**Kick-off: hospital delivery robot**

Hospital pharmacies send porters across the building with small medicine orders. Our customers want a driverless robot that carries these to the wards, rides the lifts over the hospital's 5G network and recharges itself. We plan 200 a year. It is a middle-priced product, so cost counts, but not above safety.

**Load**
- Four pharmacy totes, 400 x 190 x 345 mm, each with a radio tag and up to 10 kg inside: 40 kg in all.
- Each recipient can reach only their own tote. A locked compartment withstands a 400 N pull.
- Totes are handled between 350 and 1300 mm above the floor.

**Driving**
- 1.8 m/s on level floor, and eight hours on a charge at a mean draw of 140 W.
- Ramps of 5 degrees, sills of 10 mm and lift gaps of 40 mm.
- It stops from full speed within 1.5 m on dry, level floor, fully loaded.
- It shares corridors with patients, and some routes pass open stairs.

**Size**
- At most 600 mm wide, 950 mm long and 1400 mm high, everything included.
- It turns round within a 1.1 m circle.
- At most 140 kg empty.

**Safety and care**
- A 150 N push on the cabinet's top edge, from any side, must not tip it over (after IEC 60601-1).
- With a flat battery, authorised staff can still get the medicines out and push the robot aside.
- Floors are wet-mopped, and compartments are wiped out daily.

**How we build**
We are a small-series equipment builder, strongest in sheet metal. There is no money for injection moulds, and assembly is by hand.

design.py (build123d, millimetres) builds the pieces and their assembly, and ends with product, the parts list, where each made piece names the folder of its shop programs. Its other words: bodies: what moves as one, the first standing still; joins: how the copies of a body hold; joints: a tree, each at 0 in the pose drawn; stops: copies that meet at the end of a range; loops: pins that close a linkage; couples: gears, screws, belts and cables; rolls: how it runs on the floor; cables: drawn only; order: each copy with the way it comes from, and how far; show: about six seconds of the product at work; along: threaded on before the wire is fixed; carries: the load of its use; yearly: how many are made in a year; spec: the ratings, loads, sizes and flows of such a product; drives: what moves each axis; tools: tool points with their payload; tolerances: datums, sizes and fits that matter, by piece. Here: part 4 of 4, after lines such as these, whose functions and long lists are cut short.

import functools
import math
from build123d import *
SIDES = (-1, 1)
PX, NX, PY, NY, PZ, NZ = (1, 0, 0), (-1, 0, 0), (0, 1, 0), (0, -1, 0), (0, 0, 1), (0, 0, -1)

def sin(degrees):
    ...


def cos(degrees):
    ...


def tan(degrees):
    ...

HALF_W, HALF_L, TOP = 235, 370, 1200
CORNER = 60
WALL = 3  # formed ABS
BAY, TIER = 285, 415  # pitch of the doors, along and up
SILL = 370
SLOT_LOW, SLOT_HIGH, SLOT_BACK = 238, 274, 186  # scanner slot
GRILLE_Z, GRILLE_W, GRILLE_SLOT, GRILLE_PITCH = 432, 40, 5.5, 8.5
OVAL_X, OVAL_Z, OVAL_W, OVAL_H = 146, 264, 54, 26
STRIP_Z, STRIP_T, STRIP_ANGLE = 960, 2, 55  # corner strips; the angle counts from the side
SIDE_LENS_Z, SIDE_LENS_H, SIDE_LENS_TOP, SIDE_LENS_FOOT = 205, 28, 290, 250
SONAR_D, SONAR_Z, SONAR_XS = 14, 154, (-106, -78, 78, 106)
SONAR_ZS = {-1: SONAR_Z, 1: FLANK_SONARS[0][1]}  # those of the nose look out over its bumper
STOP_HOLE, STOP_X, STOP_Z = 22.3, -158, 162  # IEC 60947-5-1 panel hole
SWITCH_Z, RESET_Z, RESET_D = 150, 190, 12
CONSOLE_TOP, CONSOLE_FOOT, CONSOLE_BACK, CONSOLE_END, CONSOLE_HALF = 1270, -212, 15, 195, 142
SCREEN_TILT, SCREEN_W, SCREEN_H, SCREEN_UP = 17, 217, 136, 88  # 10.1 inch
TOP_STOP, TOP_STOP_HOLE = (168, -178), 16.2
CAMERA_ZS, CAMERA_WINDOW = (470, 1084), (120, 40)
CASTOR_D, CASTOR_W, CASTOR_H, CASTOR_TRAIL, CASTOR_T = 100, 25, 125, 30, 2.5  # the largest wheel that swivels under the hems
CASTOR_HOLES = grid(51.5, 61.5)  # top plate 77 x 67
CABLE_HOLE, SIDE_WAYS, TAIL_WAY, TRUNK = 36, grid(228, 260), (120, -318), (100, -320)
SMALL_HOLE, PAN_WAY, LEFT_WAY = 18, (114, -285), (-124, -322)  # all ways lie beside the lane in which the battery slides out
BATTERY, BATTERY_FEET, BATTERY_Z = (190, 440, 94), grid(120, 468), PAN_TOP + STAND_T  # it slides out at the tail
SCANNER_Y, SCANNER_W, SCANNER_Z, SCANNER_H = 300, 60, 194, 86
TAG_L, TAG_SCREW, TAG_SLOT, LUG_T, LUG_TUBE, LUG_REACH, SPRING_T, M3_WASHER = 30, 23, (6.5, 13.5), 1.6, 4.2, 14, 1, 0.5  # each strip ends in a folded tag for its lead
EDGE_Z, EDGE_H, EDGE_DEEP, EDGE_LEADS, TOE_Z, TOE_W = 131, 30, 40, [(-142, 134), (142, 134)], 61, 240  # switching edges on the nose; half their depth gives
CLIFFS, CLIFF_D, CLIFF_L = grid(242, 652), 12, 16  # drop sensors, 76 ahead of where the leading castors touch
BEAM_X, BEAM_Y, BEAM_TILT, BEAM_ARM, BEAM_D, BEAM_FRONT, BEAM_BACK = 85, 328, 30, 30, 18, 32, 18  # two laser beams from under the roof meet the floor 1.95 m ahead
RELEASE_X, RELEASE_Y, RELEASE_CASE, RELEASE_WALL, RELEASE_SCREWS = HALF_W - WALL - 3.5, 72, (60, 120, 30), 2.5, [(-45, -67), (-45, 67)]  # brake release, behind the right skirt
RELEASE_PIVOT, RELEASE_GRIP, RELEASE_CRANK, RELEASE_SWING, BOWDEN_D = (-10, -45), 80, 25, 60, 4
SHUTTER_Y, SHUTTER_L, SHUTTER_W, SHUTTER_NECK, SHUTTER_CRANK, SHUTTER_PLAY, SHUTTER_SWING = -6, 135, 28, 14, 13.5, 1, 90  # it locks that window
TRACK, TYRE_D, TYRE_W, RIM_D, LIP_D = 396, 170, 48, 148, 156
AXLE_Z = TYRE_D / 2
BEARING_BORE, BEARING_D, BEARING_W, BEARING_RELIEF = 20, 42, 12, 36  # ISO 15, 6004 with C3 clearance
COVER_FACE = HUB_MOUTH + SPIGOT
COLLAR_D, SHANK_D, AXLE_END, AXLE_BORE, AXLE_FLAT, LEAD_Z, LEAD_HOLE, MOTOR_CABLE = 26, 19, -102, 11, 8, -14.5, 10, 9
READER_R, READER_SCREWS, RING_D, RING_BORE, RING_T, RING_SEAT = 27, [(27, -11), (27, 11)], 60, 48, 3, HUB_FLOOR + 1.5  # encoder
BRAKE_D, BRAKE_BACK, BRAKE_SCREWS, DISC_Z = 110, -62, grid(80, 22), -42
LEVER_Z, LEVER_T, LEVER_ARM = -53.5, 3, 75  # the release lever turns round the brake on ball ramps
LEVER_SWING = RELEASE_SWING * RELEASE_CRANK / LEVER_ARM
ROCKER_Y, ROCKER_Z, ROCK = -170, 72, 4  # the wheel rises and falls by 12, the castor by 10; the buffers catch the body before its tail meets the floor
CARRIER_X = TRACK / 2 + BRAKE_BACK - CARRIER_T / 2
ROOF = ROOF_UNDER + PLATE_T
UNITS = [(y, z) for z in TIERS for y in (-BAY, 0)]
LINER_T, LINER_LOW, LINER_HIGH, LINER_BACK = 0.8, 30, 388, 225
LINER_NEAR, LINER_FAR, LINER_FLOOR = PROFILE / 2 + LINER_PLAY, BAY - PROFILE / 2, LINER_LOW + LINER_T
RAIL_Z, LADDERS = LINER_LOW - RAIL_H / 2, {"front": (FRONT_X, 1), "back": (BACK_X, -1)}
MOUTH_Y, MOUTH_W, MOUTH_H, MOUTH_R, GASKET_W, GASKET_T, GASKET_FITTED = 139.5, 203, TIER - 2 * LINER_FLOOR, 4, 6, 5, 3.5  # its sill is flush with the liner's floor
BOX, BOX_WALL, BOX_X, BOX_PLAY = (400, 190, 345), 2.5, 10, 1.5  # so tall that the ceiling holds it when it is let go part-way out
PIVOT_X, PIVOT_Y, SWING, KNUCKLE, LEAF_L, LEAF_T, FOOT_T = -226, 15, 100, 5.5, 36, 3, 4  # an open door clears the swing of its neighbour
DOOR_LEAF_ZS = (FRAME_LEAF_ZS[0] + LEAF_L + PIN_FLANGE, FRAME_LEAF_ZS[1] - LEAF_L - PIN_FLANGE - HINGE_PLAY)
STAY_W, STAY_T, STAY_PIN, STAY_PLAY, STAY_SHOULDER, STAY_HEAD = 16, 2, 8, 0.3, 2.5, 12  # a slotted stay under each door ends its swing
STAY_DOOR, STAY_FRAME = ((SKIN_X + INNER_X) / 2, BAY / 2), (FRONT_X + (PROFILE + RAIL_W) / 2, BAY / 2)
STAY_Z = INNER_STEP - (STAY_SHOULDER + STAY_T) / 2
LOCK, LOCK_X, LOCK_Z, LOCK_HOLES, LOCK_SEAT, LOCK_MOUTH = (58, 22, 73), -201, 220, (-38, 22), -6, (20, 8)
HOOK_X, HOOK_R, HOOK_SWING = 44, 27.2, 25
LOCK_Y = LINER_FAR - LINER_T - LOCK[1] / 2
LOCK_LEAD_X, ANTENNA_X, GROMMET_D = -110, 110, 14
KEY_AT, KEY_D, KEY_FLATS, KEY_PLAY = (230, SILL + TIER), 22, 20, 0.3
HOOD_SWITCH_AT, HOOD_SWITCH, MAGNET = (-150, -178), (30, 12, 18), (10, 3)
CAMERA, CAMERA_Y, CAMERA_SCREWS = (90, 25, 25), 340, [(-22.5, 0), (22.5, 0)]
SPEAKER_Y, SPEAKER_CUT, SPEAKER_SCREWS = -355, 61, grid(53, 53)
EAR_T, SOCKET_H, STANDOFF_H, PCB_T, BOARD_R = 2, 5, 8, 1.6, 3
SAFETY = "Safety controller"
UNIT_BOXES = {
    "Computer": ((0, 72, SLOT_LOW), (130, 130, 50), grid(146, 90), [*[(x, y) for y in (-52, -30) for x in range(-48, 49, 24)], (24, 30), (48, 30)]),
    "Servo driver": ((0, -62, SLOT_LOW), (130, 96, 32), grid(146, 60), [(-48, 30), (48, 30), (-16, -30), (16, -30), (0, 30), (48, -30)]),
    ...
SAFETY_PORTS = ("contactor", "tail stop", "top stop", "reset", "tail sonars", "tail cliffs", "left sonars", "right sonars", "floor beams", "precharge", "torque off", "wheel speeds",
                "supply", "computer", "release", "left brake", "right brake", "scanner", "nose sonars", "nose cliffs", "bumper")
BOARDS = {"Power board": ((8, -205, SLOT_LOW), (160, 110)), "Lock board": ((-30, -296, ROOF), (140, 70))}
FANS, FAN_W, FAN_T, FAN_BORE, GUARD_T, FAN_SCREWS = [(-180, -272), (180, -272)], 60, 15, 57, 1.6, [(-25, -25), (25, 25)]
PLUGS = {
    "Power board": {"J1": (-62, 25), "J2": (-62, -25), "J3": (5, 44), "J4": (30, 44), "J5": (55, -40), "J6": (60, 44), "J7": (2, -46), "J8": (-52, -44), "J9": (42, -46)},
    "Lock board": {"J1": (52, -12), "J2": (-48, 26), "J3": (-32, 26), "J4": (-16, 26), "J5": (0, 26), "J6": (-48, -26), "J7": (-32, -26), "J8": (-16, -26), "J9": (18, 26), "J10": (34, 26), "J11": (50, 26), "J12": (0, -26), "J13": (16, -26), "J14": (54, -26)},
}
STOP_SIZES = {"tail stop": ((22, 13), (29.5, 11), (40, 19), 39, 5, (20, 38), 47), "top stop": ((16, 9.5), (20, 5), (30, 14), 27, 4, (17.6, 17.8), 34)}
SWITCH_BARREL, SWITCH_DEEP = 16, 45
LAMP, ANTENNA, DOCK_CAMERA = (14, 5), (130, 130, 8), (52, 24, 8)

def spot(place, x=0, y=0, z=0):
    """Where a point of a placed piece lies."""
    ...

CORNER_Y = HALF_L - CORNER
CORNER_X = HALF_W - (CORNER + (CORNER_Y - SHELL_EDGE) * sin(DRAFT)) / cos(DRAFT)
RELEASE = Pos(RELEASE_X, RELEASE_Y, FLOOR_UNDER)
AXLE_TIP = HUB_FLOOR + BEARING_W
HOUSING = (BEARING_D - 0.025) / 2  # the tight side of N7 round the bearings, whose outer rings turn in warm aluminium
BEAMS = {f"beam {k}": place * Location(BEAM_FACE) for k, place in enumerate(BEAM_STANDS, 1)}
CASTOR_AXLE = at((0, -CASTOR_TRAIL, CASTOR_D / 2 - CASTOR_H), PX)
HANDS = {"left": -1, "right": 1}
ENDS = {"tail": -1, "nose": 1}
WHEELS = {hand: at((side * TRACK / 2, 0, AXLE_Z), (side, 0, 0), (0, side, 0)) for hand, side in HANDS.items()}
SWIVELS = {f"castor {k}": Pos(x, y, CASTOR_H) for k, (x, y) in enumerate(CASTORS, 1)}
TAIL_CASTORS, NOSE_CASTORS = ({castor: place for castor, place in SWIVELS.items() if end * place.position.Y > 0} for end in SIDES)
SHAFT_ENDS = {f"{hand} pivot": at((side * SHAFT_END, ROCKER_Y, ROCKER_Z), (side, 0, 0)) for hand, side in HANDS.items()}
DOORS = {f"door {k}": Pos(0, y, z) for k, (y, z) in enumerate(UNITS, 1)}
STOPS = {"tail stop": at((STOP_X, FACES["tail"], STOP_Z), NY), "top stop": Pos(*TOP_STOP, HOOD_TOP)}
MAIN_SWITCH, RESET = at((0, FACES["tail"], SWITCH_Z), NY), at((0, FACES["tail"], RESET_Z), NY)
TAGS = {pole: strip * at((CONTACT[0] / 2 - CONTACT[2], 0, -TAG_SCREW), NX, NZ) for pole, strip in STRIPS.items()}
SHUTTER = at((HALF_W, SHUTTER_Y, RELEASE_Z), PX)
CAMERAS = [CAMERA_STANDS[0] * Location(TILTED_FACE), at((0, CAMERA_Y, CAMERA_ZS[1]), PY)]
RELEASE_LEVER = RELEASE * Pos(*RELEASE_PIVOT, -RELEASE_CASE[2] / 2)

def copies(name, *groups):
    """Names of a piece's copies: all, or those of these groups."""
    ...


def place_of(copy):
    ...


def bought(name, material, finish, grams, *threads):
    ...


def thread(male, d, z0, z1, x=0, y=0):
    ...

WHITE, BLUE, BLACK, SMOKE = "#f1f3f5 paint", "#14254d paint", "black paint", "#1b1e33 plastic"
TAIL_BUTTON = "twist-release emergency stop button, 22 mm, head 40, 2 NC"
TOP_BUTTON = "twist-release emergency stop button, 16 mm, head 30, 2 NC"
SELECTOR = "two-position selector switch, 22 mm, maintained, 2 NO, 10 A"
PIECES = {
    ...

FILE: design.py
    "Tail stop body": bought(TAIL_BUTTON, "pa6", "black plastic", 14, thread(True, 22, -13, -0.5)),
    "Tail stop head": bought(TAIL_BUTTON, "pa6", "red plastic", 14),
    "Tail stop contacts": bought(TAIL_BUTTON, "pa6", "grey plastic", 28),
    "Top stop body": bought(TOP_BUTTON, "pa6", "black plastic", 5, thread(True, 16, -9.5, -0.5)),
    "Top stop head": bought(TOP_BUTTON, "pa6", "red plastic", 6),
    "Top stop contacts": bought(TOP_BUTTON, "pa6", "grey plastic", 5),
    "Main switch": bought(SELECTOR, "pa6", "black plastic", 12, thread(True, 22, -SWITCH_BARREL, -2)),
    "Main switch handle": bought(SELECTOR, "pa6", "black plastic", 7),
    "Main switch contacts": bought(SELECTOR, "pa6", "grey plastic", 20),
    "Panel nut M16": bought("panel nut M16 x 1", "pa6", "grey plastic", 0.6, thread(False, 16, 0, 4)),
    "Reset button": bought("panel push button 12 mm, 1 NO, 24 V 2 A", "stainless steel", "stainless steel", 10, thread(True, 12, -20, -0.5)),
    "Key release": bought("key lock 22 mm, 20 across flats, with drum for four Bowden cables", "zinc", "chrome", 85, thread(True, 22, -40, -0.5)),
    "Key nut": bought("lock nut M22 x 1.5, brass", "brass", "nickel", 8.5, thread(False, KEY_D, 0, 4)),
    "Panel nut M22": bought("panel nut M22 x 1.5", "pa6", "grey plastic", 1.5, thread(False, 22, 0, 5)),
    "Panel nut M18": bought("panel nut M18 x 1", "brass", "nickel", 8, thread(False, BEAM_D, 0, 4)),
    "Panel nut M12": bought("panel nut M12 x 1", "brass", "nickel", 1.7, thread(False, 12, 0, 2.5)),
    "Board standoff": bought("hexagon standoff M3 x 8, male-female, 5.5 across flats, brass", "brass", "brass", 1.7, thread(True, 3, 0, -6), thread(False, 3, STANDOFF_H, 1.5)),
    "Hood standoff": bought("hexagon standoff M4 x 25, male-female, 7 across flats, brass", "brass", "brass", 9, thread(True, 4, 0, -6), thread(False, 4, 25, 16.5)),
    "Insert": {"bought": "INSERT M4x6"},
    "Slot nut": bought("slot nut M4 for 30 x 30 profile, slot 8, with spring ball", "zinc steel", "zinc steel", 8, thread(False, 4, -0.6, -6.6)),
    "Clinch nut": {"bought": "CLINCH M4"},
    "Panel spacer": bought("self-clinching spacer 4.2 x 8, unthreaded, for a 7.2 hole", "zinc steel", "zinc steel", 1.7),
    "Strike rivet": {**bought("blind rivet 3.2 x 10, dome, steel, grip 5 to 6.5", "zinc steel", "zinc steel", 0.6), "set": True},
    "Nut M8": {"bought": "ISO7040 M8"},
    "Nut M4": {"bought": "ISO4032 M4"},
    "Nut M3": {"bought": "ISO10511 M3"},
    "Spring washer": bought("conical spring washer DIN 6796, 4.3 x 9 x 1, free height 1.3", "spring steel", "zinc steel", 0.4),  # drawn as it sits, pressed flat
    "Washer M3": {"bought": "ISO7089 M3"},
    "Cover screw": bought("flanged button head security screw M4 x 8, pin in hexagon, A2, head painted", "stainless steel", WHITE, 1.3, thread(True, 4, 0, -8)),
    "Boss screw": bought("flanged button head screw M4 x 12, zinc plated", "zinc steel", "zinc steel", 1.8, thread(True, 4, 0, -12)),
    "Guide screw": bought("shoulder screw 5 x 10, M4 x 8", "hardened steel", "blackened steel", 4, thread(True, 4, 0, -8)),
    "Hinge screw": bought("button head security screw M4 x 12, pin in hexagon, A2", "stainless steel", "stainless steel", 1.6, thread(True, 4, 0, -12)),
    "Set screw": {"bought": "ISO4026 M6x10"},
    "Screw M8x25": {"bought": "ISO7380 M8x25"},
    "Screw M8x20": {"bought": "ISO7380 M8x20"},
    "Screw M6x25": {"bought": "ISO4762 M6x25"},
    "Screw M6x12": {"bought": "ISO7380 M6x12"},
    "Screw M5x45": {"bought": "ISO4762 M5x45"},
    "Screw M5x10": {"bought": "ISO7380 M5x10", "finish": "stainless steel"},
    "Screw M4x30": {"bought": "ISO7380 M4x30"},
    "Screw M4x25": {"bought": "ISO4762 M4x25"},
    "Screw M4x16": {"bought": "ISO7380 M4x16"},
    "Screw M4x12": {"bought": "ISO7380 M4x12"},
    "Screw M4x10": {"bought": "ISO7380 M4x10"},
    "Screw M4x8": {"bought": "ISO7380 M4x8"},
    "Screw M3x12": {"bought": "ISO7380 M3x12", "finish": "stainless steel"},
    "Screw M3x8": {"bought": "ISO7380 M3x8"},
    "Screw M3x6": {"bought": "ISO7380 M3x6"},
}


# ---------------------------------------------------------------- cables
def cable(d, colour, *points, bend=4):
    """A cable over these corner points, with bends of so many diameters where they fit. A point is (x, y, z) on the frame, or (body, point)."""
    bodies = [p[0] if len(p) == 2 else "frame" for p in points]
    points = [Vector(p[1] if len(p) == 2 else p) for p in points]
    legs = [b - a for a, b in zip(points, points[1:])]
    room = [leg.length * (0.9 if k in (0, len(legs) - 1) else 0.48) for k, leg in enumerate(legs)]
    ways = [leg.normalized() for leg in legs]
    through = [(bodies[0], points[0], ways[0])]
    for k in range(1, len(legs)):
        back = min(max(bend * d * tan(ways[k - 1].get_angle(ways[k]) / 2), 2 * d), room[k - 1], room[k])
        through += [(bodies[k], points[k] - ways[k - 1] * back, ways[k - 1]), (bodies[k], points[k] + ways[k] * back, ways[k])]
    through.append((bodies[-1], points[-1], ways[-1]))
    return {"d": d, "finish": f"{colour} plastic", "through": [[body, [round(v, 2) for v in point], [round(v, 3) for v in way]] for body, point, way in through]}


def socket(name, which):
    """The mouth of a unit's socket, or a board's connector."""
    if name in BOARDS:
        (x, y, z), (dx, dy) = BOARDS[name][0], PLUGS[name][which]
        return x + dx, y + dy, z + STANDOFF_H + PCB_T
    (x, y, z), size, _, sockets = UNIT_BOXES[name]
    dx, dy = sockets[SAFETY_PORTS.index(which) if name == SAFETY else which]
    return (x + dx, y + dy, z + size[2] + SOCKET_H) if z == SLOT_LOW else (x + dx, y + dy + math.copysign(SOCKET_H, dy), z + 8)


def rise(name, which, z):
    x, y, foot = socket(name, which)
    return [(x, y, foot), (x, y, z)]


def jumper(d, colour, start, end, z):
    return cable(d, colour, *rise(*start, z), *rise(*end, z)[::-1])


def lane(hole, angle, z0, z1, radius=11):
    """Through a cable hole, at one of the places round its middle."""
    return [(hole[0] + radius * cos(angle), hole[1] + radius * sin(angle), z) for z in (z0, z1)]


def behind(copy, depth, run=25):
    """Up to the back of a part that is set in a panel."""
    return [spot(place_of(copy), z=-depth - run), spot(place_of(copy), z=-depth)]


def off_lock_board(plug):
    """Over the board's edge and under the deck's rim."""
    x, y, _ = socket("Lock board", plug)
    return [*rise("Lock board", plug, ROOF + 30), (x, y + 23, ROOF + 30), (x, y + 23, ROOF + 6), (x, -160, ROOF + 6)]


def wheel_cables(hand):
    side, body = HANDS[hand], f"{hand} carrier"
    rear, front = (hole for hole in SIDE_WAYS if side * hole[0] > 0)
    hub = lambda *points: [(body, spot(WHEELS[hand], *point)) for point in points]
    core = lambda x, y, z, *onward: hub((x, y, LEAD_Z - 14), (x, y, LEAD_Z + z), *onward)
    anchor = spot(RELEASE_LEVER, -4, RELEASE_CRANK, side * BOWDEN_D)
    nipple = spot(place_of(copies("Brake lever", hand)[0]), 6, LEVER_ARM + 2)
    return [
        cable(MOTOR_CABLE, "orange", *rise("Servo driver", side > 0, 330), (*front, 330), (*front, AXLE_Z), (side * 50, front[1], AXLE_Z), *hub((0, 0, 50 - TRACK / 2), (0, 0, LEAD_Z - 14))),
        *[cable(2.4, "orange", *core(x, 2, 1.2, (x, -40, LEAD_Z + 1.2))) for x in (-2.4, 0, 2.4)],
        cable(2, "grey", *core(-1.1, -0.3, -1.1, (-1.1, -40, LEAD_Z - 1.1))),
        cable(2, "grey", *core(1.1, -0.3, -1.1, (1.1, -28, LEAD_Z - 1.1), (1.1, -28, 8), (READER_R, -28, 8), (READER_R, -7, 8))),
        cable(4, "black", *rise(SAFETY, f"{hand} brake", 322), *lane(front, 90 - side * 120, 322, 150), (side * 155, 110, AXLE_Z), (body, (side * 155, BRAKE_D / 2, AXLE_Z))),
        cable(BOWDEN_D, "black", ("brake release", anchor), (60, *anchor[1:]), *lane(front if side > 0 else rear, 90 - side * 165, anchor[2], 215),
              (nipple[0], side * 110, nipple[2]), (body, (nipple[0], side * 26, nipple[2])), (f"{hand} brake lever", nipple), bend=12),
        cable(3, "white", *rise("Lock board", "J12" if side < 0 else "J13", ROOF + 34), *lane(TRUNK, 225 + side * 18, ROOF + 34, 350), *lane(rear, 270, 350, SIDE_LENS_Z), (side * 200, -85, SIDE_LENS_Z), (side * (HALF_W - WALL - LAMP[1]), -85, SIDE_LENS_Z)),
        *[cable(3, "grey", *rise(SAFETY, f"{hand} sonars", 308), *lane(rear, 90 - side * turn, 308, 218), (side * 190, y, 218), *behind(sonar, 18, 13))
          for sonar, turn, y in zip(copies("Flank sonar", hand), (100, 50), (-150, 130))],
    ]


def unit_cables(k):
    (y, z), way = UNITS[k], SIDES[k % 2]
    gap, z, shift = y + BAY, z + LOCK_Z, 5 * (k // 2)
    x, port, high = socket("Tag reader", 2 * (k % 2) + k // 2)
    into_lock = lambda dz: [(LOCK_LEAD_X, gap + shift, z + dz), (LOCK_LEAD_X, y + LOCK_Y, z + dz), (LOCK_X + LOCK[0], y + LOCK_Y, z + dz)]
    return [
        cable(3, "grey", *off_lock_board(f"J{k + 2}"), (LOCK_LEAD_X, -100, ROOF + 6), (LOCK_LEAD_X, gap + shift, ROOF + 6), *into_lock(1)),
        cable(2, "black", *behind("Key release-1", 40, 60)[::-1], (LOCK_LEAD_X, gap - way * 70, KEY_AT[1]), (LOCK_LEAD_X, gap + shift, KEY_AT[1]), *into_lock(-2), bend=15),
        cable(3, "black", (x, port, high), (x, gap + shift, high), (ANTENNA_X, gap + shift, high), (ANTENNA_X, gap + shift, z), (ANTENNA_X, y + LINER_FAR - LINER_T, z)),
    ]


def chain(name, end, depth, run):
    """From sensor to sensor."""
    heads = copies(name, end)
    return [cable(3, "grey", *behind(a, depth, run)[::-1], *behind(b, depth, run)) for a, b in zip(heads, heads[1:])]


BATTERY_SOCKET = (-BATTERY[1] / 2 - 8, BATTERY_Z + BATTERY[2] / 2)
SCANNER_SOCKET = (SCANNER_Y - SCANNER_W / 2 - 10, SCANNER_Z + 14)
FRONT_LEFT, FRONT_RIGHT = SIDE_WAYS[1], SIDE_WAYS[3]
# 48 V, 28 A peak: battery, 40 A main fuse, power board. The main switch wakes the battery's own protection, which reports charge and current to the computer.
#   J2, 30 A fuse, 23 A peak: contactor, two-axis servo driver with its braking chopper. J8 charges the driver through 22 ohm before the contactor closes.
#   Each hub motor has a 9 mm cable with a keyed plug at the driver: three phases of 1.5 mm2 (4.6 A rated, 13 A peak), and screened leads for Hall sensors and encoder.
#   J3, J4, 5 A each: the converters. J5, 15 A: charging strips, behind a relay and an ideal diode, so that they are dead off the dock.
#   With the main switch on (J9), the computer closes that relay through J6 before the dock gives current. If the battery is flat, the dock's own voltage
#   pulls it in, and the dock's 10 A feed the converters (2.5 A at 40 V) and charge the battery with the rest.
# 24 V, 8 A, 4.6 A peak, each output fused 4 A: computer, network switch and safety controller.
#   The safety controller feeds scanner, sonars, floor beams, cliff sensors, the driver's logic, the contactor's coil and both brakes (0.7 A each).
#   It reads both wheel speeds from the driver and sets the scanner's field by them. Loaded, the robot slows at 1.4 m/s2.
#   1.8 m/s, a stop of 1.35 m: only with 1.8 m of field clear, and on floor that both beams have found, 1.95 m ahead.
#   0.6 m/s over sills; after a stop at one it backs off 0.3 m for a run. 0.6 m/s on routes being mopped too, with the full 1.8 m of field;
#   ramps and floor by open stairs are closed to it while they are wet. 0.25 m/s on floor that the beams have not found: the cliff sensors then stop it in 47 of their 76 mm.
#   0.12 m/s while a nose sonar sees something under the scanner's plane: switching and stopping take 16 of the 20 mm that the bumpers give.
#   Downhill, from 1 to 5 degrees, all these speeds are cut to six tenths; the slope comes from the computer's inertial unit, and without its report the lower speeds hold.
#   Tail and flanks have sonars and no bumper. The robot reverses or turns on the spot only while these see nothing within 0.35 m of the side that leads, but for the dock,
#   at 0.12 m/s at most in reverse, with no corner faster than 0.25 m/s and 5 N m a wheel at most (118 N at the tail, 55 N at its corners); a wheel that is held up gives a protective stop.
#   The driver gathers speed at 0.8 m/s2, under a third of what would lift the nose castors.
#   Protective stop (scanner, sonars, bumpers, floor beams, cliff sensors): the driver ramps down, then its torque goes off and the brakes close.
#   It lifts by itself 2 s after the way is clear, and the computer drives on; creeping away from the cause stays allowed.
#   Emergency stop (two buttons): the two channels of the driver's safe torque off and the contactor each cut the drives, and the brakes close.
#   Only this stop waits for the reset button. The brake release's switch keeps the torque off while its lever stands out.
# 12 V, 10 A, 3.4 A peak: the fans, each behind a 1 A fuse, and, up the trunk, the lock board, which has a 5 A fuse and a resettable fuse in each branch.
#   The lock board switches four locks (0.6 A, one at a time) and the lamps, reads the door and hood switches, and feeds screen, router and tag reader.
# Data: CAN to servo driver, battery and safety controller; Ethernet to scanner and router; RS485 to lock board and tag reader; USB to cameras and screen; audio to the speaker.
# The two leads from the brake release are Bowden cables; its lever stays out past centre, and the robot can then be pushed.
#   A locked shutter covers the lever. It can't shut, and its key can't be drawn, until the lever is back and the brakes are on.
# Only the battery's own leads and those of the tail cover cross the battery's lane; all of them unplug.
# The four thin leads from the key lock are Bowden cables to the locks' releases, drawn without their pull
CABLES = [
    cable(8, "red", (15, *BATTERY_SOCKET), (15, -270, BATTERY_SOCKET[1]), *lane(TAIL_WAY, 180, BATTERY_SOCKET[1], 335), *rise("Main fuse", 0, 335)[::-1]),
    jumper(8, "red", ("Main fuse", 1), ("Power board", "J1"), 310),
    jumper(8, "red", ("Power board", "J2"), ("Contactor", 0), 328),
    jumper(8, "red", ("Contactor", 1), ("Servo driver", 2), 346),
    jumper(5, "red", ("Power board", "J3"), ("Converter 24 V", 0), 300),
    jumper(5, "red", ("Power board", "J4"), ("Converter 12 V", 0), 316),
    jumper(4, "grey", ("Power board", "J6"), ("Computer", 3), 316),
    jumper(3, "red", ("Power board", "J8"), ("Contactor", 3), 312),
    jumper(5, "yellow", ("Converter 24 V", 2), (SAFETY, "supply"), 330),
    jumper(5, "yellow", ("Converter 24 V", 3), ("Computer", 0), 322),
    jumper(4, "yellow", ("Converter 24 V", 1), ("Network switch", 0), 310),
    jumper(4, "grey", ("Computer", 2), ("Servo driver", 4), 320),
    jumper(5, "blue", ("Computer", 11), ("Network switch", 2), 322),
    jumper(4, "black", (SAFETY, "contactor"), ("Contactor", 2), 340),
    jumper(3, "black", (SAFETY, "precharge"), ("Power board", "J7"), 314),
    jumper(5, "yellow", (SAFETY, "torque off"), ("Servo driver", 3), 318),
    jumper(5, "grey", (SAFETY, "wheel speeds"), ("Servo driver", 5), 324),
    jumper(4, "grey", (SAFETY, "computer"), ("Computer", 5), 316),
    cable(3, "black", *rise(SAFETY, "release", 320), *[spot(RELEASE, -RELEASE_CASE[0] - x, RELEASE_PIVOT[1], -RELEASE_CASE[2] / 2) for x in (30, 0)]),
    *[cable(3, "yellow", *rise("Converter 12 V", port, 306), (x + 28, y - 18, 306), (x + 28, y - 18, SLOT_LOW + FAN_T)) for port, (x, y) in zip((1, 3), FANS)],
    *[cable(4, colour, *rise("Power board", "J5", 290), *lane(TAIL_WAY, angle, 290, 205), *lane(PAN_WAY, turn, 165, 106, 3.5), (60, PAN_WAY[1] + 3.5 * sin(turn), 106),
            *[spot(TAGS[pole], LUG_REACH + run, 0, LUG_TUBE / 2) for run in (35, 0)]) for colour, angle, turn, pole in (("black", 90, 90, "minus"), ("red", 60, 270, "plus"))],
    cable(4, "black", (-18, *BATTERY_SOCKET), (-18, -260, BATTERY_SOCKET[1]), *[spot(MAIN_SWITCH, -12, 5, -SWITCH_DEEP - run) for run in (25, 0)]),
    cable(3, "black", *rise("Power board", "J9", 280), *lane(TAIL_WAY, 200, 280, 170, 5), *[spot(MAIN_SWITCH, 12, -5, -SWITCH_DEEP - run) for run in (25, 0)]),
    cable(3, "grey", (0, *BATTERY_SOCKET), (0, -280, BATTERY_SOCKET[1]), *lane(TAIL_WAY, 130, BATTERY_SOCKET[1], 356), *rise("Computer", 1, 356)[::-1]),
    cable(4, "black", *rise(SAFETY, "tail stop", 354), *lane(LEFT_WAY, 120, 354, 205, 3.5), (STOP_X + 20, -285, 205),
          *[spot(STOPS["tail stop"], 0, 12, -STOP_SIZES["tail stop"][-1] - run) for run in (35, 0)]),
    cable(3, "black", *rise(SAFETY, "reset", 352), (190, -230, 352), *lane(TAIL_WAY, 270, 352, RESET_Z), *behind("Reset button-1", 20)),
    cable(3, "grey", *rise(SAFETY, "tail sonars", 356), (186, -230, 356), *lane(TAIL_WAY, 0, 356, SONAR_Z), *behind("Sonar-4", 18, 16)),
    cable(3, "grey", *rise(SAFETY, "nose sonars", 330), *lane(FRONT_LEFT, 90, 330, SONAR_ZS[1]), *behind("Sonar-5", 18)),
    cable(3, "grey", *rise(SAFETY, "tail cliffs", 336), (200, -230, 336), (*TAIL_WAY, 336), (*TAIL_WAY, 210), *behind("Cliff sensor-2", CLIFF_L)),
    cable(3, "grey", *rise(SAFETY, "tail cliffs", 358), *lane(LEFT_WAY, 300, 358, 200, 3.5), *behind("Cliff sensor-1", CLIFF_L)),
    cable(3, "grey", *rise(SAFETY, "nose cliffs", 312), *lane(FRONT_RIGHT, 60, 312, 170), *behind("Cliff sensor-4", CLIFF_L)),
    *[lead for end in ENDS for lead in chain("Sonar", end, 18, 36)], *chain("Cliff sensor", "nose", CLIFF_L, 36),
    *[cable(3, "grey", *rise(SAFETY, "floor beams", 342), (204, -230, 342), *lane(TRUNK, 90 - side * 45, 342, SILL + 18, 5),
            *[(TRUNK[0] + side * 7, -TRUNK[1], z) for z in (SILL + 18, CAMERA_ZS[1] - 150)], spot(beam, side * 30, 0, -BEAM_BACK - 16), *behind(sensor, BEAM_BACK, 16))
      for side, beam, sensor in zip(SIDES, BEAMS.values(), copies("Beam sensor"))],
    cable(4, "black", *rise(SAFETY, "bumper", 326), *lane(FRONT_RIGHT, 20, 326, EDGE_LEADS[1][1]), *[(EDGE_LEADS[1][0], y, EDGE_LEADS[1][1]) for y in (230, HALF_L)]),
    cable(3, "black", (0, HALF_L, TOE_Z), *[(x, 342, z) for x, z in ((0, TOE_Z), (0, 108), (EDGE_LEADS[0][0], 108), EDGE_LEADS[0])], (EDGE_LEADS[0][0], HALF_L, EDGE_LEADS[0][1])),
    *[cable(5, colour, *rise(*start, 326), *lane(FRONT_RIGHT, angle, 326, SCANNER_SOCKET[1]), (120, 232 + x / 3, SCANNER_SOCKET[1]), (x, 232 + x / 3, SCANNER_SOCKET[1]), (x, *SCANNER_SOCKET))
      for colour, start, angle, x in (("yellow", (SAFETY, "scanner"), 150, -12), ("blue", ("Network switch", 1), 100, 12))],
    cable(3, "black", *rise("Computer", 4, 326), (150, -290, 326), (162, -325, OVAL_Z), (162, WALL + DOCK_CAMERA[2] - HALF_L, OVAL_Z)),
    cable(3, "black", *rise("Computer", 8, 332), *lane(TRUNK, 180, 332, GRILLE_Z), (60, SPEAKER_Y + 26, GRILLE_Z), (22.5, SPEAKER_Y + 26, GRILLE_Z)),
    *[cable(4, "black", *rise("Computer", port, 338), *lane(TRUNK, angle, 338, SILL + 18), (x, -TRUNK[1], SILL + 18), (x, -TRUNK[1], spot(camera)[2] - 45), spot(camera, x, 0, 12), spot(camera, CAMERA[0] / 2, 0, 12))
      for camera, x, angle, port in zip(CAMERAS, (85, TRUNK[0]), (105, 75), (9, 10))],
    cable(5, "yellow", *rise("Converter 12 V", 2, 342), *lane(TRUNK, 145, 342, ROOF + 38), *rise("Lock board", "J1", ROOF + 38)[::-1]),
    cable(2, "grey", *rise("Lock board", "J14", ROOF + 32), (-110, -300, ROOF + 32), *[spot(place_of("Hood switch-1"), 0, -HOOD_SWITCH[1] / 2 - run, 6) for run in (70, 0)]),
    cable(3, "grey", *rise("Computer", 6, 348), (*TRUNK, 348), (*TRUNK, ROOF + 44), *rise("Lock board", "J1", ROOF + 44)[::-1]),
    cable(5, "blue", *rise("Network switch", 3, 316), *lane(TRUNK, 40, 316, ROOF + 8, 10), (socket("Router", 0)[0], -180, ROOF + 8), socket("Router", 0)),
    cable(5, "black", *rise("Computer", 7, 344), *lane(TRUNK, 0, 344, ROOF + 8), (70, -160, ROOF + 8), (-80, -140, ROOF + 8), *[spot(place_of("Screen-1"), x, 35, -10) for x in (118, (SCREEN_W - 40) / 2)]),
    cable(4, "black", *rise(SAFETY, "top stop", 328), (196, -230, 328), *lane(TRUNK, 320, 328, ROOF + 7), (TOP_STOP[0], -240, ROOF + 7),
          (TOP_STOP[0], TOP_STOP[1] - STOP_SIZES["top stop"][5][1] / 2, ROOF + 7)),
    cable(3, "white", *rise("Lock board", "J8", ROOF + 30), *lane(TRUNK, 280, ROOF + 30, 330), *lane(TAIL_WAY, 315, 270, 205), *behind("Tail lamp-1", 0, 14)),
    *[cable(3, "white", *rise("Lock board", plug, ROOF + 26), *lane(TRUNK, 260 + side * 35, ROOF + 26, STRIP_Z + 90), *[(side * (CORNER_X + r * cos(STRIP_ANGLE)), -CORNER_Y - r * sin(STRIP_ANGLE), STRIP_Z + 90) for r in (25, CORNER - WALL - 4)])
      for side, plug in zip(SIDES, ("J6", "J7"))],
    cable(3, "yellow", *off_lock_board("J9")[:-1], (-12, -180, ROOF + 6), (-110, -150, ROOF + 10), *[spot(place_of("Screen-1"), x, 10, -10) for x in (118, (SCREEN_W - 40) / 2)]),
    cable(3, "yellow", *off_lock_board("J10"), (-62, -115, ROOF + 6), (-62, 5, ROOF + 8), (socket("Tag reader", 4)[0], 5, ROOF + 8), socket("Tag reader", 4)),
    cable(3, "yellow", *off_lock_board("J11"), (socket("Router", 1)[0], -130, ROOF + 8), socket("Router", 1)),
    *[lead for hand in HANDS for lead in wheel_cables(hand)],
    *[lead for k in range(len(UNITS)) for lead in unit_cables(k)],
]


# ---------------------------------------------------------------- bodies, joints and joins
def members(group, *names):
    return [copy for name in names for copy in copies(name, group)]


def joined(parts, host, how):
    return [[part, host, how] for part in parts]


BODIES = {"frame": ["Chassis pan-1"], "brake release": ["Release lever-1"], "shutter": ["Cam lock plug-1", "Release shutter-1", *members("shutter", "Spring washer", "Screw M4x8")]}
JOINTS, JOINS, ENDS_OF_TRAVEL, DRIVES, COUPLES, LOOPS = [], [], [], [], [], []
JOINTS += [
    {"name": "shutter", "type": "hinge", "on": "frame", "moves": "shutter", "at": spot(SHUTTER), "axis": NX, "range": [0, SHUTTER_SWING], "holds_by": ["Cam lock plug-1", "Cam lock barrel-1"]},
    {"name": "brake release", "type": "hinge", "on": "frame", "moves": "brake release", "at": spot(RELEASE_LEVER), "axis": NZ, "range": [0, RELEASE_SWING],
     "after": {"shutter": SHUTTER_SWING}, "holds_by": ["Release lever-1", "Release case-1"]},
]

for k, ((hand, side), castor) in enumerate(zip(HANDS.items(), TAIL_CASTORS), 1):
    carrier, wheel, lever = f"{hand} carrier", f"{hand} wheel", f"{hand} brake lever"
    BODIES[carrier] = [
        *members(hand, "Carrier", "Axle cap", "Pivot bush", "Castor arm", "Axle", "Key", "Lead bush", "Axle gland", "Stator", "Encoder reader", "Brake body", "Bearing inner"),
        *members(hand, "Screw M8x25", "Screw M6x25", "Screw M5x45", "Screw M3x8"), *members(castor, "Castor plate", "Screw M8x25", "Nut M8")]
    BODIES[wheel] = members(hand, "Hub shell", "Hub cover", "Tyre", "Magnet ring", "Encoder ring", "Bearing outer", "Shaft seal", "Brake disc", "Screw M4x12")
    BODIES[lever] = [f"Brake lever-{k}"]
    JOINTS += [
        {"name": f"{hand} suspension", "type": "hinge", "on": "frame", "moves": carrier, "at": (side * CARRIER_X, ROCKER_Y, ROCKER_Z), "axis": PX, "range": [-ROCK, ROCK],
         "holds_by": "load"},  # the floor sets it; below 0 the wheel follows a dip
        {"name": wheel, "type": "hinge", "on": carrier, "moves": wheel, "at": spot(WHEELS[hand]), "axis": NX},
        {"name": lever, "type": "hinge", "on": carrier, "moves": lever, "at": spot(WHEELS[hand], z=LEVER_Z), "axis": (-side, 0, 0), "range": [0, LEVER_SWING]},
    ]
    COUPLES.append({"follows": lever, "drive": "brake release", "ratio": RELEASE_CRANK / LEVER_ARM, "cable": True})
    ENDS_OF_TRAVEL += [{"joint": f"{hand} suspension", "at": way * ROCK, "between": [f"Carrier-{k}", buffer]} for way, buffer in zip(SIDES, (f"Buffer-{k}", f"Stud buffer-{k}"))]
    DRIVES.append({"joint": wheel, "by": [f"Stator-{k}", f"Magnet ring-{k}"], "rated": 7, "peak": 20, "speed": round(math.degrees(1800 / AXLE_Z)), "brake": True})
    JOINS += [
        *joined(members(hand, "Stator", "Lead bush", "Axle gland"), f"Axle-{k}", "press"), *joined(copies("Pivot bush", hand), f"Carrier-{k}", "press"),
        [f"Bearing outer-{2 * k}", f"Hub shell-{k}", "press"], *joined(members(hand, "Tyre", "Magnet ring", "Encoder ring"), f"Hub shell-{k}", "glue"),
        *joined([f"Shaft seal-{k}", f"Bearing outer-{2 * k - 1}"], f"Hub cover-{k}", "press"),
    ]
CASTOR_HOSTS = {castor: f"{hand} carrier" for castor, hand in zip(TAIL_CASTORS, HANDS)}
for k, (castor, place) in enumerate(SWIVELS.items(), 1):
    BODIES[castor], BODIES[f"{castor} wheel"] = [f"Castor fork-{k}"], [f"Castor wheel-{k}"]
    JOINTS += [
        {"name": f"{castor} swivel", "type": "hinge", "on": CASTOR_HOSTS.get(castor, "frame"), "moves": castor, "at": spot(place), "axis": PZ},
        {"name": f"{castor} wheel", "type": "hinge", "on": castor, "moves": f"{castor} wheel", "at": spot(place * CASTOR_AXLE), "axis": NX},
    ]
for k, (door, place) in enumerate(DOORS.items(), 1):
    latch, stay, box = f"latch {k}", f"stay {k}", f"box {k}"
    BODIES[door] = members(door, "Door inner", "Door skin", "Door pull", "Door gasket", "Strike", "Door leaf", "Hinge bush", "Clinch nut", "Screw M4x8", "Stay pin", "Strike rivet")
    BODIES[latch], BODIES[stay], BODIES[box] = [f"Lock hook-{k}"], [f"Door stay-{k}"], [f"Medicine box-{k}"]
    JOINTS += [
        {"name": latch, "type": "hinge", "on": "frame", "moves": latch, "at": spot(place, LOCK_X + HOOK_X, LOCK_Y, LOCK_Z), "axis": NY, "range": [0, HOOK_SWING]},
        {"name": door, "type": "hinge", "on": "frame", "moves": door, "at": spot(place, PIVOT_X, PIVOT_Y, DOOR_LEAF_ZS[0]), "axis": PZ, "range": [0, SWING], "after": {latch: HOOK_SWING}},
        {"name": stay, "type": "hinge", "on": door, "moves": stay, "at": spot(place, *STAY_DOOR, STAY_Z + STAY_T / 2), "axis": PZ},
        {"name": box, "type": "slide", "on": "frame", "moves": box, "at": spot(place, BOX_X, MOUTH_Y, LINER_FLOOR), "axis": NX, "range": [0, BOX_X + BOX[0] / 2 + HALF_W], "after": {latch: HOOK_SWING, door: SWING}, "comes_out": True, "lifts_off": True},
    ]
    LOOPS.append({"between": [stay, "frame"], "type": "slot", "at": spot(place, *STAY_FRAME, STAY_Z + STAY_T / 2), "axis": PZ, "along": PX})
    ENDS_OF_TRAVEL.append({"joint": door, "at": SWING, "between": [f"Door stay-{k}", copies("Stay pin", "rails")[k - 1]]})
    DRIVES.append({"joint": latch, "by": [f"Lock case-{k}", f"Lock hook-{k}"], "rated": 0.4, "peak": 0.8, "speed": 125, "brake": False})
    JOINS += [
        [f"Liner wall-{k}", f"Liner body-{k}", "weld"],  # TIG, along the corners
        *[[f"Liner body-{k}", copies("Liner rail", ladder)[(k - 1) // 2], "glue"] for ladder in LADDERS],  # on beads of polyurethane
        *joined(copies("Runner", door), f"Liner body-{k}", "glue"), [f"Tag antenna-{k}", f"Liner wall-{k}", "glue"], [f"Grommet-{k}", f"Liner wall-{k}", "snap"],
        *joined(members(door, "Door skin", "Door gasket"), f"Door inner-{k}", "glue"),  # elastic polyurethane under the skin; the soft foam is self-adhesive
        [f"Door pull-{k}", f"Door skin-{k}", "glue"], *joined(copies("Clinch nut", door), f"Door inner-{k}", "press"),
    ]
for k in range(1, len(copies("Frame leaf")) + 1):
    JOINS += [[f"Hinge pin-{k}", f"Frame leaf-{k}", "press"], [f"Hinge bush-{k}", f"Door leaf-{k}", "press"]]
for button, place in STOPS.items():
    head, body = (f"{button.capitalize()} {part}-1" for part in ("head", "body"))
    BODIES[button] = [head]
    JOINTS.append({"name": button, "type": "slide", "on": "frame", "moves": button, "at": spot(place), "axis": tuple(-Plane(place).z_dir), "range": [0, STOP_SIZES[button][4]], "holds_by": [head, body]})
BODIES["main switch"] = ["Main switch handle-1"]
JOINTS.append({"name": "main switch", "type": "hinge", "on": "frame", "moves": "main switch", "at": spot(MAIN_SWITCH), "axis": NY, "range": [0, 90], "holds_by": ["Main switch handle-1", "Main switch-1"]})
for k, (x, y) in enumerate(FANS, 1):
    BODIES[f"fan {k}"] = [f"Fan rotor-{k}"]
    JOINTS.append({"name": f"fan {k}", "type": "hinge", "on": "frame", "moves": f"fan {k}", "at": (x, y, SLOT_LOW + 6), "axis": PZ})
JOINS += [
    *[[insert, boss, "press"] for insert, boss in zip(copies("Insert"), copies("Shell boss"))],  # knurled and melted in
    *[[bushing, f"{plate}-1", "snap"] for group, plate in (("pan", "Chassis pan"), ("base", "Base plate"), ("floor", "Floor plate"), ("roof", "Roof plate")) for bushing in members(group, "Snap bushing", "Small bushing")],
    *[[clamp, liner, "glue"] for clamp, liner in zip(copies("Harness clamp"), ("Liner body-1", "Liner body-3", "Liner wall-2"))],
    *joined([*members("tail", "Shell boss", "Oval window"), *members("", "Corner strip", "Turn lamp", "Docking camera")], "Tail shell-1", "glue"),
    *joined([*members("nose", "Shell boss", "Oval window"), *copies("Camera window")], "Nose shell-1", "glue"),
    *joined(copies("Clinch nut", "side") + copies("Panel spacer"), "Side panel-1", "press"),
    *joined(["Tail lens-1", "Tail lamp-1"], "Tail cover-1", "glue"), *joined(["Bumper edge-1", "Toe edge-1"], "Nose cover-1", "glue"),
    *[[sonar, f"{cover}-1", "press"] for group, cover in (("tail", "Tail cover"), ("nose", "Nose cover"), ("left", "Left skirt"), ("right", "Right skirt")) for sonar in members(group, "Sonar", "Flank sonar")],
    *joined(members("left", "Side lens", "Side lamp"), "Left skirt-1", "glue"), *joined(members("right", "Side lens", "Side lamp"), "Right skirt-1", "glue"),
    *joined(["Deck-1", "Screen-1", "Hood magnet-1"], "Hood-1", "glue"), ["Hood switch-1", "Roof plate-1", "glue"],
]


# ---------------------------------------------------------------- order of assembly
# Screws that clamp metal go in with medium threadlocker, hub covers with liquid gasket, and the fascia on a bead of silicone round each liner.
def put(what, way=None, travel=80):
    return {"put": [what] if isinstance(what, str) else what, **({"from": way, "travel": travel} if way else {})}


def fit(name, *groups, travel=50):
    """Steps that bring these copies in along their own z, as screws go."""
    ways = {}
    for copy in copies(name, *groups):
        ways.setdefault(tuple(round(v, 4) + 0.0 for v in Plane(place_of(copy)).z_dir), []).append(copy)
    return [put(some, way, travel) for way, some in ways.items()]


def group(name, first, *steps):
    return {"group": name, "steps": [put(first), *steps]}


def castor_steps(castor, screw):
    nuts = [{"put": [nut], "path": [[0, 0, -15], [math.copysign(30, dx), 0, 0], [0, 0, -CASTOR_H]]} for nut, (dx, _) in zip(copies("Nut M8", castor), CASTOR_HOLES)]
    return [put(members(castor, "Castor plate", "Castor fork", "Castor wheel"), NZ, CASTOR_H), *fit(screw, castor), *nuts]


def drive_steps(k, hand, castor):
    """The shell goes over the stator in a guided press, which keeps its magnets off the laminations."""
    out, back = (HANDS[hand], 0, 0), (-HANDS[hand], 0, 0)
    bearing = lambda j: [f"Bearing inner-{j}", f"Bearing outer-{j}"]
    return group(
        f"{hand} drive", f"Axle-{k}", put(members(hand, "Key", "Lead bush"), NZ), put(f"Stator-{k}", out), put(f"Encoder reader-{k}", out), *fit("Screw M3x8", hand),
        group(f"{hand} cover", f"Hub cover-{k}", put(bearing(2 * k - 1), out), put(f"Shaft seal-{k}", back)), put(f"@{hand} cover", back, 120),
        group(f"{hand} shell", f"Hub shell-{k}", put(f"Tyre-{k}", back), put(bearing(2 * k), back), put(f"Encoder ring-{k}", back), put(f"Magnet ring-{k}", back)), put(f"@{hand} shell", out),
        *fit("Screw M4x12", hand), put(members(hand, "Brake body", "Brake disc", "Brake lever"), back, 100),
        group(f"{hand} rocker", f"Carrier-{k}", *fit("Pivot bush", hand)), put(f"@{hand} rocker", back), *fit("Screw M5x45", hand, travel=60),
        put(f"Axle cap-{k}", NZ, 100), *fit("Screw M6x25", hand), put(f"Axle gland-{k}", back),
        group(f"{hand} arm", f"Castor arm-{k}", *castor_steps(castor, "Screw M8x25")), put(f"@{hand} arm", PZ, 180), *fit("Screw M8x25", hand))


def ladder_steps(ladder, *more):
    (lower, upper), inward = copies("Liner rail", ladder), LADDERS[ladder][1]
    return [group(f"{ladder} ladder", lower, put(copies("Upright", ladder), (-inward, 0, 0)), put(upper, (inward, 0, 0)), *fit("Screw M4x30", ladder), *more), put(f"@{ladder} ladder", PZ)]


def liner_steps(k, door):
    return [
        group(f"liner {k}", f"Liner body-{k}", put(f"Liner wall-{k}", PY, 280), put(copies("Runner", door), NX, 450), put(f"Tag antenna-{k}", NX, 420)),
        put(f"@liner {k}", NX, 480), put(f"Grommet-{k}", NY, 20), put(members(door, "Lock case", "Lock hook"), NX, 120), *fit("Screw M4x25", door),
    ]


def door_steps(k, door):
    """The door is hung with both its hinges; its strike pushes the hook down."""
    leaves = []
    for name, insert, ways in (("Door leaf", "Hinge bush", (NY, NY)), ("Frame leaf", "Hinge pin", (NZ, PZ))):
        for leaf, step, way in zip(copies(name, door), fit(insert, door), ways):
            leaves += [group(leaf.lower(), leaf, step), put(f"@{leaf.lower()}", way)]
    return [
        group(door, f"Door inner-{k}", *fit("Clinch nut", door), *leaves, *fit("Screw M4x8", door), put(f"Strike-{k}", NX), *fit("Strike rivet", door), put(f"Door gasket-{k}", PX)),
        {**put(f"@{door}", NX), "aside": {f"Lock hook-{k}": [0, 0, -9]}}, *fit("Hinge screw", door), *fit("Stay pin", door),
    ]


def bonded_bosses(shell, way):
    return [put(copies("Shell boss", shell), way, 100), *fit("Insert", shell)]


def shell_screws(shell):
    return [*fit("Guide screw", shell), *fit("Boss screw", shell)]


def beam_steps(k, beam):
    return [group(beam, f"Beam stand-{k}", *fit("Beam sensor", beam), *fit("Panel nut M18", beam)), put(f"@{beam}", NZ)]


def skirt_steps(hand, *more):
    return [group(f"{hand} skirt", f"{hand.title()} skirt-1", *fit("Side lens", hand), *fit("Side lamp", hand), *fit("Flank sonar", hand), *more), put(f"@{hand} skirt", (HANDS[hand], 0, 0)), *fit("Cover screw", hand)]


ORDER = [
    put("Chassis pan-1"), *fit("Base post"), *fit("Screw M8x20", "pan"),
    *[step for castor in NOSE_CASTORS for step in castor_steps(castor, "Screw M8x20")], *fit("Cliff sensor"), *fit("Panel nut M12", "cliffs"),
    group("contacts", "Contact block-1", *fit("Contact strip"), *fit("Screw M3x12"), *fit("Washer M3"), *fit("Nut M3"),
          *fit("Screw M4x10", *TAGS), *fit("Cable lug", travel=120), *fit("Spring washer", *TAGS, travel=120), *fit("Nut M4", travel=120)),
    put("@contacts", NY), *fit("Screw M5x10"),
    *fit("Buffer", travel=110), *fit("Screw M6x12", "buffers"),
    group("pivot", "Pivot shaft-1", put("Pivot block-1", NX), put("Pivot block-2", PX), *fit("Set screw")), put("@pivot", PZ, 110), *fit("Screw M8x20", "blocks"),
    *[step for k, ((hand, side), castor) in enumerate(zip(HANDS.items(), TAIL_CASTORS), 1) for step in (drive_steps(k, hand, castor), put(f"@{hand} drive", (side, 0, 0), 150))],
    *fit("Pivot washer", travel=100), *fit("Screw M8x20", *SHAFT_ENDS, travel=110),
    *fit("Small bushing", "pan"), *fit("Battery tray", travel=150), *fit("Screw M4x8", "tray"), put("Battery-1", NY, 640), *fit("Screw M6x12", "battery", travel=130),
    group("base", "Base plate-1", *fit("Snap bushing", "base"), *fit("Small bushing", "base"), *fit("Post"), *fit("Screw M8x20", "posts"), put(copies("Cover bracket", "base"), NZ), *fit("Screw M4x10", "base"),
          group("scanner", "Scanner cradle-1", *fit("Scanner"), *fit("Screw M3x8", "scanner")), put("@scanner", NZ, 110), *fit("Screw M4x8", "cradle"), *fit("Buffer hanger"), *fit("Stud buffer")),
    put("@base", PZ), *fit("Screw M8x20", "base"),
    put([f"{name}-1" for name, unit in UNIT_BOXES.items() if unit[0][2] == SLOT_LOW], PZ, 150), *fit("Screw M4x8", "base"),
    *fit("Board standoff", "base"), *fit("Power board", travel=150), *fit("Screw M3x6", "base"),
    *[put([f"Fan frame-{k}", f"Fan rotor-{k}"], PZ, 150) for k in (1, 2)], *fit("Fan guard"), *fit("Screw M4x25", "fans"),
    put("Slot roof-1", PZ, 150), *fit("Screw M4x8", "slot"),
    group("frame", "Floor plate-1", *fit("Snap bushing", "floor"), put(copies("Cover bracket", "floor"), NZ), *fit("Screw M4x10", "floor"),
          *ladder_steps("front", put(copies("Door stay"), NZ, 20), *fit("Stay pin", "rails")), *ladder_steps("back"), *fit("Screw M8x20", "uprights"),
          put(["Release case-1", "Release lever-1"], NZ), *fit("Screw M4x8", "release"),
          *fit("Speaker stand"), group("low camera", "Floor camera stand-1", put("Depth camera-1", PY), *fit("Screw M3x8", "low camera")), put("@low camera", PY), *fit("Screw M4x8", "low stands"),
          *fit("Speaker"), *fit("Screw M3x6", "speaker")),
    put("@frame", PZ), *fit("Screw M8x20", "floor"),
    *[put([nut for nut in copies("Slot nut") if spot(place_of(nut))[2] == z], PZ, ROOF + 10 - z) for z in sorted({spot(place_of(nut))[2] for nut in copies("Slot nut")})],
    *[step for k, door in enumerate(DOORS, 1) for step in liner_steps(k, door)],
    *fit("Harness clamp"), put("Fascia-1", NX), *fit("Screw M4x8", "fascia"),
    group("roof", "Roof plate-1", *fit("Snap bushing", "roof"),
          group("high camera", "Camera stand-1", put("Depth camera-2", PY), *fit("Screw M3x8", "high camera")), put("@high camera", NZ),
          *[step for k, beam in enumerate(BEAMS, 1) for step in beam_steps(k, beam)], *fit("Screw M4x8", "high stands"),
          put(["Router-1", "Tag reader-1"], PZ), *fit("Screw M4x8", "roof"), *fit("Board standoff", "roof"), *fit("Lock board"), *fit("Screw M3x6", "roof"), *fit("Hood standoff"), *fit("Hood switch")),
    put("@roof", PZ, 140), *fit("Screw M8x20", "roof"),
    put(copies("Medicine box"), NX, 470), *[step for k, door in reversed(list(enumerate(DOORS, 1))) for step in door_steps(k, door)],
    put(copies("Door skin"), NX), put(copies("Door pull"), NX),  # shims set the seams while the skins are bonded
    group("tail shell", "Tail shell-1", *bonded_bosses("tail", PY), *fit("Corner strip"), *fit("Oval window", "tail"), put(members("", "Turn lamp", "Docking camera"), PY, 100)), put("@tail shell", NY, 120), *shell_screws("tail"),
    group("nose shell", "Nose shell-1", *bonded_bosses("nose", NY), *fit("Camera window"), *fit("Oval window", "nose")), put("@nose shell", PY, 120), *shell_screws("nose"),
    group("side panel", "Side panel-1", *fit("Clinch nut", "side"), *fit("Panel spacer"), *fit("Key release"), *fit("Key nut")), put("@side panel", PX), *fit("Screw M4x12", "side"), *fit("Screw M4x16"),
    group("tail cover", "Tail cover-1", *fit("Tail lens"), put("Tail lamp-1", PY, 100), *fit("Sonar", "tail"), put(["Tail stop body-1", "Tail stop head-1"], NY),
          put(["Main switch-1", "Main switch handle-1"], NY), *fit("Reset button"), *fit("Panel nut M22"), *fit("Panel nut M12", "reset"),
          put(["Tail stop contacts-1", "Main switch contacts-1"], PY)), put("@tail cover", NY, 120), *fit("Cover screw", "tail"),
    group("nose cover", "Nose cover-1", *fit("Sonar", "nose"), put(["Bumper edge-1", "Toe edge-1"], PY)), put("@nose cover", PY, 120), *fit("Cover screw", "nose"),
    *skirt_steps("left"),
    *skirt_steps("right", put(["Cam lock barrel-1", "Cam lock plug-1"], PX), *fit("Cam lock nut"), put("Release shutter-1", NX), *fit("Spring washer", "shutter"), *fit("Screw M4x8", "shutter")),
    group("deck", "Hood-1", put(["Screen-1", "Hood magnet-1"], NZ), put(["Top stop body-1", "Top stop head-1"], PZ), *fit("Panel nut M16"), put("Top stop contacts-1", NZ), put("Deck-1", NZ)), put("@deck", PZ), *fit("Cover screw", "hood"),
]


def handover(k, pull):
    """One unit is unlocked, opened and shut."""
    moves = [("latch", HOOK_SWING, 0.2), ("door", SWING, 0.35), *[("box", 220, 0.35), ("box", 0, 0.3)] * pull, ("door", 0, 0.3), ("latch", 0, 0.2)]
    return [{"move": {f"{joint} {k}": to}, "seconds": seconds} for joint, to, seconds in moves]


PAYLOAD_KG = 40
product = {
    "name": "Hospital delivery robot",
    "yearly": 200,
    "pieces": PIECES,
    "bodies": BODIES,
    "joins": JOINS,
    "joints": JOINTS,
    "stops": ENDS_OF_TRAVEL,
    "drives": DRIVES,
    "loops": LOOPS,
    "couples": COUPLES,
    "rolls": {"along": PY, "wheels": [[f"{name} wheel", tyre] for name, tyre in zip([*HANDS, *SWIVELS], copies("Tyre") + copies("Castor wheel"))]},
    "tools": [{"on": box, "at": spot(place_of(box), z=BOX[2] / 2), "payload_kg": PAYLOAD_KG / len(UNITS)} for box in copies("Medicine box")],
    "carries": [{"on": [box], "newtons": 10 * PAYLOAD_KG / len(UNITS)} for box in copies("Medicine box")],
    "tolerances": {name: {"features": [{"at": [HOUSING, 0, z - BEARING_W / 2], "size": "JS6", "ra": 0.8}]} for name, z in (("Hub shell", AXLE_TIP), ("Hub cover", COVER_FACE))},
    "cables": CABLES,
    "order": ORDER,
    "show": [
        {"move": {"roll": 600}, "seconds": 1.2},
        *[step for k in (4, 3, 2, 1) for step in handover(k, pull=k in (1, 4))],
        {"move": {"roll": 1000}, "seconds": 0.8},
    ],
    "spec": {"grams": 119000, "volts": 48, "watts": 140, "run_hours": 8, "size": [2 * HALF_W, None, CONSOLE_TOP]},
}
